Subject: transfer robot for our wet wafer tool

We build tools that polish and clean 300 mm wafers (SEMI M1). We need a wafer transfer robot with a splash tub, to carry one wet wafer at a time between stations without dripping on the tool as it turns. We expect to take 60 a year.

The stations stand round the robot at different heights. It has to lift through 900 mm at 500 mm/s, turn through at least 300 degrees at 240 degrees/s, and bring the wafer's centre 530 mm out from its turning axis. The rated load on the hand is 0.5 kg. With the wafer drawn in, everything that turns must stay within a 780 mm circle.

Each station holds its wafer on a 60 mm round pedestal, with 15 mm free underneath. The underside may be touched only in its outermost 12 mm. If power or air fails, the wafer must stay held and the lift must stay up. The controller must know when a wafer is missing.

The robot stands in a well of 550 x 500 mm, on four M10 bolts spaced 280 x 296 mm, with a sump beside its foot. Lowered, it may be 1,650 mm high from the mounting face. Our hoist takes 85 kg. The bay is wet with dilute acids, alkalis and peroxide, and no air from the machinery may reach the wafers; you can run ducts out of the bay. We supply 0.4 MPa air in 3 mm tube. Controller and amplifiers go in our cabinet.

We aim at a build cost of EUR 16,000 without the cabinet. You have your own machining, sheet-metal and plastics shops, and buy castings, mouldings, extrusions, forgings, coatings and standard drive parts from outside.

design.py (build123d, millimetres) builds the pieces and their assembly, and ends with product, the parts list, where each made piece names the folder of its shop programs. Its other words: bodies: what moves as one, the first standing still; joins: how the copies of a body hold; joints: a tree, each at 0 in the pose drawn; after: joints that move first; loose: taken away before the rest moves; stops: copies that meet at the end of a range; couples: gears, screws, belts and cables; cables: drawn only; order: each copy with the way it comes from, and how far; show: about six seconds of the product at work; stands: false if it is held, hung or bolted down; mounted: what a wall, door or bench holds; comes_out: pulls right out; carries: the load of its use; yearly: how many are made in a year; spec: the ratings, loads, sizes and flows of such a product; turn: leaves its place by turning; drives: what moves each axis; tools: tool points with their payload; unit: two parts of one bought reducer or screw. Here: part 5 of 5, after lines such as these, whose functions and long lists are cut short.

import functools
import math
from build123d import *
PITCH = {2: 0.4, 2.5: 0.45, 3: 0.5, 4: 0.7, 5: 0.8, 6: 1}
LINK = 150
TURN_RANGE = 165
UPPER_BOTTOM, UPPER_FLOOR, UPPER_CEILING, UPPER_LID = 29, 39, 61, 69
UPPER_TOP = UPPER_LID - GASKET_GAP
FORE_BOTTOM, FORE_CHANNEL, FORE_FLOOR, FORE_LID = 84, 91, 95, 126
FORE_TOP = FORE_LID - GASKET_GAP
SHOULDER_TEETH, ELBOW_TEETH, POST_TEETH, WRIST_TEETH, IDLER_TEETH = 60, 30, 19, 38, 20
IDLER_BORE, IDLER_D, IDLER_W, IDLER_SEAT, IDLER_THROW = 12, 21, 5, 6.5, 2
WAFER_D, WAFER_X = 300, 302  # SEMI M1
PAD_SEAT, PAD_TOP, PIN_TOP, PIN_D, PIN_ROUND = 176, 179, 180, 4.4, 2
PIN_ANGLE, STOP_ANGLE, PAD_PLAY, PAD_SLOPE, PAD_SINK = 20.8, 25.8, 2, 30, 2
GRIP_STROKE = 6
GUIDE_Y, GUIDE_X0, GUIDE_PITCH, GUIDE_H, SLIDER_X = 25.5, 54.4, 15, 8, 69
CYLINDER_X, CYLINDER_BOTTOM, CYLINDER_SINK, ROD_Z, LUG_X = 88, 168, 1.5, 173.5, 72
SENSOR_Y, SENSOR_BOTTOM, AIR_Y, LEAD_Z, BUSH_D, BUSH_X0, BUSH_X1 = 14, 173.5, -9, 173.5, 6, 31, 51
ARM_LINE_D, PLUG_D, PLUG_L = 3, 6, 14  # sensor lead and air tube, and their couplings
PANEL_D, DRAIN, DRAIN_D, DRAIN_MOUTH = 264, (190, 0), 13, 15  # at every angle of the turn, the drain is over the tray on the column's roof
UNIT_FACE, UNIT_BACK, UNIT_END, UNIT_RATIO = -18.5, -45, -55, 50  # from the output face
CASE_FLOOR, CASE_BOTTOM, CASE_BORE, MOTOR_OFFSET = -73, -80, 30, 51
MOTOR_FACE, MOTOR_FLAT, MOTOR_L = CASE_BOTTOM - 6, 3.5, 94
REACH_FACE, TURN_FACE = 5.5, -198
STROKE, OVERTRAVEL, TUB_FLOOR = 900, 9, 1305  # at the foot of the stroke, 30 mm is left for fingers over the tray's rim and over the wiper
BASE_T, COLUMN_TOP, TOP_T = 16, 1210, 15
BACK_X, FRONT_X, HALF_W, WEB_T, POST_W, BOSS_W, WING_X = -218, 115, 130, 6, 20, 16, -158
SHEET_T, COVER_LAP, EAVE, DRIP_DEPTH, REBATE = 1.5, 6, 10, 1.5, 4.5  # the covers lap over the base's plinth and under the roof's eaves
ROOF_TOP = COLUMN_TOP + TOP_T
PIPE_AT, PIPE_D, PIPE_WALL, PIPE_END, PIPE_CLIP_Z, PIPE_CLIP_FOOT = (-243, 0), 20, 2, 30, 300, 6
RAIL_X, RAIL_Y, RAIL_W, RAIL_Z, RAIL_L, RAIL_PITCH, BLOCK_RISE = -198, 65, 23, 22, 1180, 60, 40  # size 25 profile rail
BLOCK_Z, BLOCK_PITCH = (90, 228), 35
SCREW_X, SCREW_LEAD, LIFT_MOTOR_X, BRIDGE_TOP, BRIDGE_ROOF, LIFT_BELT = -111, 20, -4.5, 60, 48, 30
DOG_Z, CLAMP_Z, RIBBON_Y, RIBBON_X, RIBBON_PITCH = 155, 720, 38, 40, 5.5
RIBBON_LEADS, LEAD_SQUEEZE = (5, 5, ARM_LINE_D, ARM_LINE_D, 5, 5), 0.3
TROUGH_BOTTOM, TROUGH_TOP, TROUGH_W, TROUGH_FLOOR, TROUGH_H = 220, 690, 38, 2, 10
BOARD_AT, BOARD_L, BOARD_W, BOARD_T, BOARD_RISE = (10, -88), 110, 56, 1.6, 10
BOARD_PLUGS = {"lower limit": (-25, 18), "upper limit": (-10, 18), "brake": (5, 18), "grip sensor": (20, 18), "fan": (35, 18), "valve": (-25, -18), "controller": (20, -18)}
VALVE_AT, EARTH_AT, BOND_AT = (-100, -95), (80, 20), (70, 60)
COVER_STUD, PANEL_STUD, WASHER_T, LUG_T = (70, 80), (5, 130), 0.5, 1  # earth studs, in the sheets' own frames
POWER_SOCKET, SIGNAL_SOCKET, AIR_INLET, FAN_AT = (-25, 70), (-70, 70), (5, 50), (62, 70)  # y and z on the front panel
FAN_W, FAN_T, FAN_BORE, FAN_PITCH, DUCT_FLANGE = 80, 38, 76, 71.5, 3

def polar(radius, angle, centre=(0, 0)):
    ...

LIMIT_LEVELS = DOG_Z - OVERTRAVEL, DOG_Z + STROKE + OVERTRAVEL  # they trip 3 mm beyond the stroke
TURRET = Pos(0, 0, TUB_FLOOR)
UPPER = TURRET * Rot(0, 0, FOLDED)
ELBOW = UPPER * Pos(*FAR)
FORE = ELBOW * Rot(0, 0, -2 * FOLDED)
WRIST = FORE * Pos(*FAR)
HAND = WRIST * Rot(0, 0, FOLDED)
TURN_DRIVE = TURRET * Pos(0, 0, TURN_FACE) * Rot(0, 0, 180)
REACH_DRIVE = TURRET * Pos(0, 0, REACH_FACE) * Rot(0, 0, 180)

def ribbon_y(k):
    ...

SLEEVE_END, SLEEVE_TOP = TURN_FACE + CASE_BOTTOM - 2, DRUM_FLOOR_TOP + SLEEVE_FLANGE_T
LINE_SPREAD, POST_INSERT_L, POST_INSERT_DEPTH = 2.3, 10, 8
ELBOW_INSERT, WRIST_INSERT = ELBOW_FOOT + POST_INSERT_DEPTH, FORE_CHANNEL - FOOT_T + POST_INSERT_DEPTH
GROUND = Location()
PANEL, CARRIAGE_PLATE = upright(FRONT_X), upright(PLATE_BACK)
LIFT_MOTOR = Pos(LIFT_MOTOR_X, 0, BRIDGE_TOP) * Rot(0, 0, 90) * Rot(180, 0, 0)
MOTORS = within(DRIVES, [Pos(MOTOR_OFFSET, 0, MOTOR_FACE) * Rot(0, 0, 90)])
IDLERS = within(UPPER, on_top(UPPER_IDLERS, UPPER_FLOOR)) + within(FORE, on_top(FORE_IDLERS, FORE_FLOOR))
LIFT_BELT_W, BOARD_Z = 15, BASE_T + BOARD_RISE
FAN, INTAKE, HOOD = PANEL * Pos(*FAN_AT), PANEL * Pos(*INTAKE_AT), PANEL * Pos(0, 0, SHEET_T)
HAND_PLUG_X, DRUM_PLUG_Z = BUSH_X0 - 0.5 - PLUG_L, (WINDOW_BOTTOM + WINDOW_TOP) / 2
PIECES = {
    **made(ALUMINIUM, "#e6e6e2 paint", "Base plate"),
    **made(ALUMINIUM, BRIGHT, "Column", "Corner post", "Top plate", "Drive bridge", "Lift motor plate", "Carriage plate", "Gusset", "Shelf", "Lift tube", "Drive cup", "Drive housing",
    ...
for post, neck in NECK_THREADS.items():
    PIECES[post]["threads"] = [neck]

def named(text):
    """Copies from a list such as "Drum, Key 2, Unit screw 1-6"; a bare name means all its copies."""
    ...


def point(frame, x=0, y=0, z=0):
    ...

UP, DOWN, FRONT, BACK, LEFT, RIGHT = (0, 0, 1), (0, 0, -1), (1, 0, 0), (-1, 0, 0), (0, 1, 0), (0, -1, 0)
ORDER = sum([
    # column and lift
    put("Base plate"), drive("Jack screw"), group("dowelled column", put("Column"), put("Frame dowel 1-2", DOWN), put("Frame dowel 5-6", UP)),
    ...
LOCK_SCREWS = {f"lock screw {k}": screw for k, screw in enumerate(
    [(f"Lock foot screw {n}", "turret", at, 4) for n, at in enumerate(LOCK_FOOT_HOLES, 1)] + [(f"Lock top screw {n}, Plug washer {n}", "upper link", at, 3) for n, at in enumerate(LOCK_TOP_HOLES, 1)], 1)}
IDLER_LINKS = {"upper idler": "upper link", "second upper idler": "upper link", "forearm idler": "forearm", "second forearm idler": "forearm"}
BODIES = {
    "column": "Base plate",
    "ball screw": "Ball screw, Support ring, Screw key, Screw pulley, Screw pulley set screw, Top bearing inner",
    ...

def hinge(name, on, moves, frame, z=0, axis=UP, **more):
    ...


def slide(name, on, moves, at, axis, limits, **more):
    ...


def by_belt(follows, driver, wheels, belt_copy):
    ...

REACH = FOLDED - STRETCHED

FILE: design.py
PRESSED = [*((f"Arm bearing inner {k}", post) for k, post in enumerate(("Elbow post", "Elbow post", "Wrist post", "Wrist post", "Shoulder post"), 1)),
           *((f"Arm bearing outer {k}", hub) for k, hub in enumerate(("Elbow hub", "Elbow hub", "Wrist hub", "Wrist hub"), 1)),
           *((f"Idler inner {k}", f"Eccentric {(k + 1) // 2}") for k in range(1, 9)),
           ("Support ring", "Ball screw"),  # the unit's own lock nut clamps it on the journal
           *((f"Idler outer {k}", f"Idler pulley {(k + 1) // 2}") for k in range(1, 9)),
           *((f"Plug washer {k}", f"Lock top screw {k}") for k in (1, 2, 3)),  # its centring lip grips the thread
           *((f"Frame dowel {k}", plate) for k, plate in enumerate(("Column",) * 2 + ("Base plate",) * 2 + ("Column",) * 2, 1)),
           *((f"Earth stud {k}", sheet) for k, sheet in enumerate(("Side cover 1", "Side cover 2", "Front panel"), 1)),
           *(pair for k in (1, 2) for pair in ((f"Anchor dowel {k}", "Belt case 2"), (f"Dowel {k + 1}", "Wrist box"), (f"Lead grommet {k}", "Wrist box"))),
           ("Top bearing outer", "Top plate"), ("Turn stop pin", "Drum floor"), ("Reach stop pin", "Flange"), ("Turn buffer", "Drive housing"), ("Reach buffer", "Upper link"),
           ("Dowel 1", "Upper link"), ("Shoulder seal", "Flange"), ("Hub seal 1", "Upper link"), ("Hub seal 2", "Wrist collar"), ("Cable insert", "Shelf"),
           ("Post insert 1", "Elbow post"), ("Post insert 2", "Wrist post"), ("Hub dowel 1", "Elbow hub"), ("Hub dowel 2", "Wrist hub"), ("Turn seal", "Tub carrier")]
WELDED = [("Tub floor", "Tub wall"), ("Floor panel", "Tub floor"), ("Tub riser", "Tub floor"), ("Tub deck", "Tub riser"), ("Tub deck", "Tub wall"), ("Tub front", "Tub deck"), ("Tub front", "Tub wall"),
          ("Front wing", "Tub front"), ("Rear wing", "Tub wall"),  # hot-air welds with PP rod
          ("Tray floor", "Tray collar"), ("Tray rim 1", "Tray floor"), ("Tray rim 2", "Tray floor"), ("Tray rim 1", "Tray rim 2"), ("Down pipe", "Tray floor"),
          *((f"Lock spacer {k}", "Shipping lock") for k in (1, 2, 3))]
CLAMPED = [(f"Idler clip {k}", f"Eccentric {k}") for k in (1, 2, 3, 4)]
GLUED = [("Magnet", "Yoke"), ("Side sponge 1", "Side cover 1"), ("Side sponge 2", "Side cover 2"), ("Front sponge", "Front panel")]
LOCK_TURNS = {3: 19, 4: 7}  # until a screw is out of its thread, by its size
UNSCREWED = {name: LOCK_TURNS[size] * 360 for name, (*_, size) in LOCK_SCREWS.items()}
LOCK_LIFT, LOCK_SWING, LOCK_PIVOT = 76, 20, 1500  # the way that a hand takes it out: up, then forward over the tub's lip


# ---- Cables
def cable(d, finish, *legs):
    """Legs are (body, frame, corner, ...). A corner is rounded to its fourth number, or to just over three diameters."""
    corners = [(body, Vector(point(frame, *p[:3])), (*p, 3.25 * d)[3]) for body, frame, *points in legs for p in points]
    ways = [(b[1] - a[1]).normalized() for a, b in zip(corners, corners[1:])]
    through = []
    for (body, at, radius), before, after in zip(corners, ways[:1] + ways, ways + ways[-1:]):
        half = math.radians(before.get_angle(after)) / 2
        marks = [(at, after)]
        if half > 0.01:
            crown = at + (after - before).normalized() * radius * (1 / math.cos(half) - 1)
            marks = [(at - before * radius * math.tan(half), before), (crown, (before + after).normalized()), (at + after * radius * math.tan(half), after)]
        through += [[body, [round(v, 2) for v in place], [round(v, 4) for v in way]] for place, way in marks]
    return {"d": d, "finish": finish, "through": through}


SOCKET_BACK, PIN_SPREAD = FRONT_X + SHEET_T - 14, 5.5
BLACK_LEAD, GREY_LEAD, EARTH_LEAD, AIR_TUBE = "black rubber", "grey rubber", "#8ab020 rubber", "#3070c0 plastic"
COIL_R, COIL_TOP, COIL_DROP = 60, 700, 30  # a quarter turn


def ribbon(k):
    """Two turns of spare coil in the lift tube take the turn's twist, and give 500 mm to lift the head out.
    From the shelf on, the six lines are bonded into one flat ribbon: round a loop that rolls in the trough, and through both clamps on the front panel."""
    y, top, lane = ribbon_y(k), CLAMP_Z + 30 + ribbon_y(k), FRONT_X - (RIBBON_LEADS[k] - LEAD_SQUEEZE) / 2
    trough = FRONT_X - TROUGH_FLOOR - RIBBON_LEADS[k] / 2
    coil = [(*polar(COIL_R * math.sqrt(2), 45 + 90 * n), COIL_TOP + 7 * k - COIL_DROP * n, COIL_R * (0.95 if 0 < n < 7 else 0.4)) for n in range(8)]
    return [("carriage", GROUND, *coil, (RIBBON_X, y, coil[-1][2] - COIL_DROP), (RIBBON_X, y, 200, 34), (trough, y, 200, 34)),
            ("column", GROUND, (trough, y, TROUGH_TOP + 3), (lane, y, CLAMP_Z - 12), (lane, y, top, y - 1), (lane, -y, top, y - 1), (lane, -y, 230))]


def into_socket(socket, side, level, lane, start):
    y, z = socket[0] + side * PIN_SPREAD, socket[1] + level * PIN_SPREAD
    return "column", GROUND, (lane, y, start), (lane, y, z), (SOCKET_BACK, y, z)


def onto_board(plug, height):
    return "column", Pos(*BOARD_AT), (*BOARD_PLUGS[plug], height), (*BOARD_PLUGS[plug], BOARD_Z + BOARD_T)


def through_arm(k, finish, side, start, *last_legs):
    """Three lengths: from the wrist box to the tail's coupling, through the three hollow posts to the drum's, and on to the base.
    A loose turn in the tail, and a flat spiral over the elbow, wind up and out as these joints turn."""
    v, out, low, high, climb = side * LINE_SPREAD, 1.75 * side, FORE_BOTTOM - 0.5, FORE_LID - 2, (98, -8 - side * LINE_SPREAD)
    leave = LEAD_Z - 11.5 + 1.75 * side
    wrist_loop = [(-21, start[1], LEAD_Z - 1.75 + 1.75 * side, 12), (-21, -21 * side, leave + 3, 16), (21, -21 * side, leave, 12), (21, v, leave), (0, v, leave)]
    corners = [(-31, -30, 22), (-31, 28, 28), (26, 28, 25), (26, -22.5, 22), (-21, -22.5, 10.85)]
    elbow_spiral = [(45, -30 - out, high), *((x + math.copysign(1, x) * out, y + math.copysign(1, y) * out, high, r + out) for x, y, r in corners), (-21 - out, v, high, 10.85 + out), (0, v, high, 9.1)]
    in_tail, in_drum = (HAND_PLUG_X + PLUG_L / 2, start[1], LEAD_Z), (0, v, DRUM_PLUG_Z + (side + 0.5) * PLUG_L)
    in_arm = [("hand", HAND, in_tail, (HAND_PLUG_X - 3, start[1], LEAD_Z), *wrist_loop),
              ("forearm", FORE, (LINK, -v, WRIST_INSERT + POST_INSERT_L), (LINK, -v, low), (*climb, low), (*climb, high), *elbow_spiral),
              ("upper link", UPPER, (LINK, v, ELBOW_INSERT + POST_INSERT_L), (LINK, v, UPPER_BOTTOM - 3), (88, v, UPPER_BOTTOM - 3), (88, v, UPPER_LID - 2.5), (0, v, UPPER_LID - 2.5)),
              ("turret", UPPER, in_drum)]
    to_base = [("turret", UPPER, in_drum, (0, v, SLEEVE_END - 20)), *ribbon(k), *last_legs]
    return [cable(RIBBON_LEADS[k], finish, *legs) for legs in ([("hand", HAND, (*start, LEAD_Z), in_tail)], in_arm, to_base)]


def reach_lead(level, x, y):
    z = REACH_FACE + MOTOR_FACE - level
    return "turret", TURRET, (-MOTOR_OFFSET, 28, z), (-MOTOR_OFFSET, 46, z), (x, 46, z), (x, y, z), (x, y, SLEEVE_END - 20)


def turn_lead(level, k):
    z = TURN_FACE + MOTOR_FACE - level
    return "carriage", TURRET, (-MOTOR_OFFSET, 28, z), (-MOTOR_OFFSET, ribbon_y(k), z), (RIBBON_X, ribbon_y(k), z)


def lift_lead(level, y, x, beside=0):
    return "column", Pos(0, 0, BRIDGE_TOP + level), (LIFT_MOTOR_X + beside, -38, 0), (LIFT_MOTOR_X + beside, y, 0), (x, y, 0)


def limit_lead(k, plug):
    x, y, z, step = BACK_X + WEB_T + 3.5, -14 * k, BASE_T + 3, 6 * k
    down = [(x, 0, LIMIT_LEVELS[k] - 25), (x, 0, LIMIT_LEVELS[k] - 40), (x, y, LIMIT_LEVELS[k] - 80), (x, y, z)]
    return ("column", GROUND, *down, (-175 - step, y, z), (-175 - step, -55 - step, z), (-60, -55 - step, z), (-60, -55 - step, 55 + step)), onto_board(plug, 55 + step)


def cover_strap(side, lug):
    """With slack enough to lay the cover aside."""
    x, z, y, low = *COVER_STUD, side * (HALF_W - 1.6), BASE_T + 1.6 + lug * LUG_T
    return "column", GROUND, (x, BOND_AT[1] + side * 4, low), (x, side * 102, low), (x, side * 102, z + 90), (x, y, z + 90), (x, y, z + 4)


# The controller stands in a cabinet of its own, with the breaker, the 24 V supply and three amplifiers that trip on overload.
# Motor rail: 200 V three-phase from the amplifiers, by the power socket (10 A a pole). Lift 2.8 A (8.4 A peak) on 0.75 mm2; turn and reach 1.3 A (3.9 A peak) on 0.3 mm2.
# Encoder rail: 5 V, 0.1 A each, from the amplifiers by the signal socket. The encoders keep their count unplugged; the drum's mastering hole and the shipping lock find the zeros again.
# Control rail: 24 V, 0.9 A, by the signal socket to the junction board and its 2 A fuse. It feeds the lift brake (0.3 A), the grip valve through Q2 (0.05 A) and the exhaust fan (0.46 A).
# The two limit sensors and the grip sensor (10 mA each) report through the board to the controller's inputs.
# Brake: relay K1, whose coil is in the stop chain, breaks its plus, and Q1 its minus. The controller reads both ends of the coil, and tries each switch before it starts. A 27 V clamp lets the brake set in 30 ms.
# Stop: the robot works behind interlocked doors. These and the stop button first make the amplifiers brake all axes under power, and then drop K1; the contactor opens 0.1 s later, with the brake set.
# The valve vents, and the cylinder's spring keeps the wafer. If the mains fails, the amplifiers short the motors' windings.
# Earth: from the power socket to a screw of its own in the base plate, by a strap to each cover, and by the fourth core of each motor's lead to the carriage and the turning frame.
# Exhaust: the fan draws 23 l/s through the intake filter and the column. Both ducts end outside the wet bay. At full speed the tube displaces 14 l/s, which only lessens or adds to the intake's flow:
# column, tube and drives' room stand 54 Pa under the bay's pressure at rest, 22 Pa going down and 93 Pa going up, and no air comes back through the fan.
# Air: 0.4 MPa, from the inlet through the valve to the grip cylinder, which opens the grip. The tubes stand among the cables, without their end fittings
# The hand's lead and tube part in the wrist tail and behind the drum's windows; each motor has its own plugs.
CABLES = [
    cable(RIBBON_LEADS[0], BLACK_LEAD, reach_lead(MOTOR_L - 32, 6.5, 2.5), *ribbon(0), into_socket(POWER_SOCKET, 1, 1, 84, 150)),  # reach motor
    cable(RIBBON_LEADS[1], GREY_LEAD, reach_lead(MOTOR_L - 8, -3, 6), *ribbon(1), into_socket(SIGNAL_SOCKET, 1, 1, 84, 110)),  # reach encoder
    *through_arm(2, GREY_LEAD, 1, (58, SENSOR_Y), ("column", GROUND, (95, -48, 190)), onto_board("grip sensor", 100)),
    *through_arm(3, AIR_TUBE, -1, (CYLINDER_X, AIR_Y), ("column", Pos(*VALVE_AT), (200, 0, 150), (-3, 0, 150), (-3, 0, BASE_T + 19))),
    cable(RIBBON_LEADS[4], BLACK_LEAD, turn_lead(MOTOR_L - 32, 4), *ribbon(4), into_socket(POWER_SOCKET, -1, 1, 84, 120)),  # turn motor
    cable(RIBBON_LEADS[5], GREY_LEAD, turn_lead(MOTOR_L - 8, 5), *ribbon(5), into_socket(SIGNAL_SOCKET, -1, 1, 84, 150)),  # turn encoder
    cable(6, BLACK_LEAD, lift_lead(118, -58, 56, 3), into_socket(POWER_SOCKET, -1, -1, 56, 100)),  # lift motor
    cable(5, GREY_LEAD, lift_lead(142, -64.5, 68), into_socket(SIGNAL_SOCKET, 1, -1, 68, 150)),  # lift encoder
    cable(3, BLACK_LEAD, lift_lead(118, -70, 15, -4), onto_board("brake", 100)),
    cable(3, GREY_LEAD, *limit_lead(0, "lower limit")),
    cable(3, GREY_LEAD, *limit_lead(1, "upper limit")),
    cable(3, BLACK_LEAD, ("column", Pos(*VALVE_AT), (24, 0, BASE_T + 10), (45, 0, BASE_T + 10), (45, -11, 55)), onto_board("valve", 55)),
    cable(5, GREY_LEAD, ("column", GROUND, (SOCKET_BACK, SIGNAL_SOCKET[0] - PIN_SPREAD, SIGNAL_SOCKET[1] - PIN_SPREAD), (70, SIGNAL_SOCKET[0] - PIN_SPREAD, SIGNAL_SOCKET[1] - PIN_SPREAD)),
          onto_board("controller", SIGNAL_SOCKET[1] - PIN_SPREAD)),
    cable(3, BLACK_LEAD, ("column", FAN, (-34, 30, -FAN_T), (-34, 30, BOARD_AT[0] + BOARD_PLUGS["fan"][0] - FRONT_X)), onto_board("fan", FAN_AT[1] + 30)),
    cable(3, EARTH_LEAD, cover_strap(1, 0)),
    cable(3, EARTH_LEAD, cover_strap(-1, 1)),
    cable(3, EARTH_LEAD, ("column", Pos(*BOND_AT, BASE_T + 1.6 + 2 * LUG_T), (-4, 0, 0), (-20, 0, 0), (-20, 0, 140)), ("column", PANEL * Pos(*PANEL_STUD, -1.6), (0, 30, 0), (0, 4, 0))),
    cable(3, EARTH_LEAD, ("column", Pos(*EARTH_AT), (0, -4, BASE_T + 1.6), (0, -39.5, BASE_T + 1.6)), into_socket(POWER_SOCKET, 1, -1, EARTH_AT[0], 40)),  # earth
    cable(ARM_LINE_D, AIR_TUBE, ("column", GROUND, (SOCKET_BACK, *AIR_INLET), (88, *AIR_INLET)), ("column", Pos(*VALVE_AT), (188, 0, AIR_INLET[1]), (140, 0, 85), (3, 0, 85), (3, 0, BASE_T + 19))),
]

product = {
    "name": "Wafer transfer robot with splash tub",
    "yearly": 60,
    "pieces": PIECES,
    "bodies": {name: named(text) for name, text in BODIES.items()},
    "joins": [[*named(a), *named(b), how] for how, pairs in (("press", PRESSED), ("weld", WELDED), ("glue", GLUED), ("clamp", CLAMPED)) for a, b in pairs],
    "joints": [
        slide("lift", "column", "carriage", [RAIL_X + 20, 0, sum(BLOCK_Z) / 2], UP, [-OVERTRAVEL, STROKE + OVERTRAVEL]),  # from buffer to buffer; it works from 0 to STROKE
        hinge("ball screw", "column", "ball screw", Pos(SCREW_X, 0, BRIDGE_TOP)),
        hinge("lift rotor", "column", "lift rotor", LIFT_MOTOR),
        hinge("turn", "carriage", "turret", TURN_DRIVE, UNIT_FACE, range=[-TURN_RANGE, TURN_RANGE]),
        hinge("turn input", "carriage", "turn input", TURN_DRIVE, UNIT_BACK),
        hinge("turn rotor", "carriage", "turn rotor", MOTORS[0]),
        hinge("reach", "turret", "upper link", REACH_DRIVE, UNIT_FACE, DOWN, range=[0, REACH], after=UNSCREWED),
        *({"name": name, "type": "screw", "on": body, "moves": name, "at": point(TURRET, *at), "axis": list(UP), "pitch": PITCH[size], "range": [0, UNSCREWED[name]], "comes_out": True}
          for name, (_, body, at, size) in LOCK_SCREWS.items()),
        {"name": "shipping lock", "type": "turn-slide", "on": "column", "moves": "shipping lock", "at": point(TURRET, 0, LOCK_PIVOT), "axis": list(UP), "range": {"slide": [0, LOCK_LIFT], "turn": [0, LOCK_SWING]},
         "after": {**UNSCREWED, "shipping lock.slide": LOCK_LIFT}, "loose": True},
        hinge("reach input", "turret", "reach input", REACH_DRIVE, UNIT_BACK, DOWN),
        hinge("reach rotor", "turret", "reach rotor", MOTORS[1], 0, DOWN),
        hinge("elbow", "upper link", "forearm", ELBOW, UPPER_TOP, range=[0, 2 * REACH]),
        hinge("wrist", "forearm", "hand", WRIST, FORE_TOP, DOWN, range=[0, REACH]),
        *(hinge(name, link, name, frame, IDLER_SEAT + IDLER_W) for (name, link), frame in zip(IDLER_LINKS.items(), IDLERS)),
        slide("grip", "hand", "pusher", point(HAND, SLIDER_X, 0, ROD_Z), BACK, [0, GRIP_STROKE]),
    ],
    "stops": [{"joint": "lift", "at": -OVERTRAVEL, "between": named("Carriage plate, Buffer 1")}, {"joint": "lift", "at": STROKE + OVERTRAVEL, "between": named("Shelf, Buffer 2")},
              *({"joint": "grip", "at": end, "between": named("Yoke, Wrist box")} for end in (0, GRIP_STROKE))],
    "couples": [
        {"follows": "ball screw", "drive": "lift", "ratio": -360 / SCREW_LEAD, "between": named("Ball screw, Ball nut"), "unit": True},
        by_belt("lift rotor", "ball screw", "Lift pulley, Screw pulley", "Lift belt-1"),
        *({"follows": f"{axis} input", "drive": axis, "ratio": -UNIT_RATIO, "between": named(f"Wave generator {k}, Reducer output {k}"), "unit": True} for k, axis in enumerate(("turn", "reach"), 1)),
        *(by_belt(f"{axis} rotor", f"{axis} input", f"Motor pulley {k}, Input pulley {k}", f"Drive belt-{k}") for k, axis in enumerate(("turn", "reach"), 1)),
        # Each link carries its belt round a pulley that stands still on the body before it, so the far hub turns against the link.
        {**by_belt("elbow", "reach", "Elbow hub, Shoulder pulley", "Upper belt-1"), "ratio": SHOULDER_TEETH / ELBOW_TEETH},
        {**by_belt("wrist", "elbow", "Wrist hub, Post pulley", "Forearm belt-1"), "ratio": POST_TEETH / WRIST_TEETH},
    ],
    # Lift: 1.27 N m x 2 on a 20 mm lead at 90 %, and 3000 rpm; it peaks at three times that.
    # The screw turns at 1500 rpm at most. On a root of 16.8, between the support below and the bearing in the roof, it whirls from 2870 rpm with the nut at the top, and from 3560 with it at the foot.
    # Turn and reach: (0.48 N m x 2.5, less 0.56 N m of drag in the reducer) x 50 at 80 % is 25 N m, of which the seals take 3; 5000 rpm at top speed.
    # The peak only starts and stops the masses, and then puts 375 N on an arm belt at most. Both amplifiers watch the torque beyond that, and trip when the arm meets 30 N m.
    # Each arm belt bears 660 N. With the tip of the stretched fork against a station, the upper belt carries 460 N at the rated torque and 630 N at the trip, the forearm's 440 N and 600 N.
    # Grip: its spring holds the wafer with 12 N; 100 mm2 at 0.4 MPa opens it with 25 N to spare. A wafer stops it 1.1 mm short of closed, where the sensor is taught.
    "drives": [
        {"joint": "lift", "by": named("Lift stator, Lift rotor"), "rated": 700, "peak": 2100, "speed": 500, "brake": True},
        {"joint": "turn", "by": named("Servo stator 1, Servo rotor 1"), "rated": 22, "peak": 66, "speed": 240},
        {"joint": "reach", "by": named("Servo stator 2, Servo rotor 2"), "rated": 22, "peak": 66, "speed": 240},
        {"joint": "grip", "by": named("Grip cylinder, Grip rod"), "rated": 12, "peak": 25, "speed": 50},
    ],
    "tools": [{"on": "Fork-1", "at": point(HAND, WAFER_X - PAD_PLAY / 2, 0, PAD_SEAT), "payload_kg": 0.5}],  # in the middle of the wafer's play
    "cables": CABLES,
    "order": ORDER,
    "show": [
        {"move": UNSCREWED, "seconds": 0.2},
        {"move": {"shipping lock.slide": LOCK_LIFT}, "seconds": 0.2},
        {"move": {"shipping lock.turn": LOCK_SWING}, "seconds": 0.3},
        {"move": {"lift": 500, "turn": -60, "grip": GRIP_STROKE}, "seconds": 1.3},
        {"move": {"reach": REACH}, "seconds": 0.9},
        {"move": {"lift": 510}, "seconds": 0.15},
        {"move": {"grip": 1.1}, "seconds": 0.15},
        {"move": {"reach": 0}, "seconds": 0.9},
        {"move": {"lift": 150, "turn": 90}, "seconds": 1.1},
        {"move": {"reach": REACH}, "seconds": 0.9},
        {"move": {"grip": GRIP_STROKE}, "seconds": 0.15},
        {"move": {"lift": 140}, "seconds": 0.15},
        {"move": {"reach": 0}, "seconds": 0.9},
    ],
    "carries": [{"on": ["Fork-1"], "newtons": 5}],
    "stands": False,
    "mounted": ["Base plate-1"],
    "spec": {"grams": 65000,
             "flows": [{"of": "water", "bar": 0, "in": [*PIPE_AT, ROOF_TOP - 5], "out": [*PIPE_AT, PIPE_END + 5], "bore": DRAIN_D}]},  # from the tray to the bay's sump
}
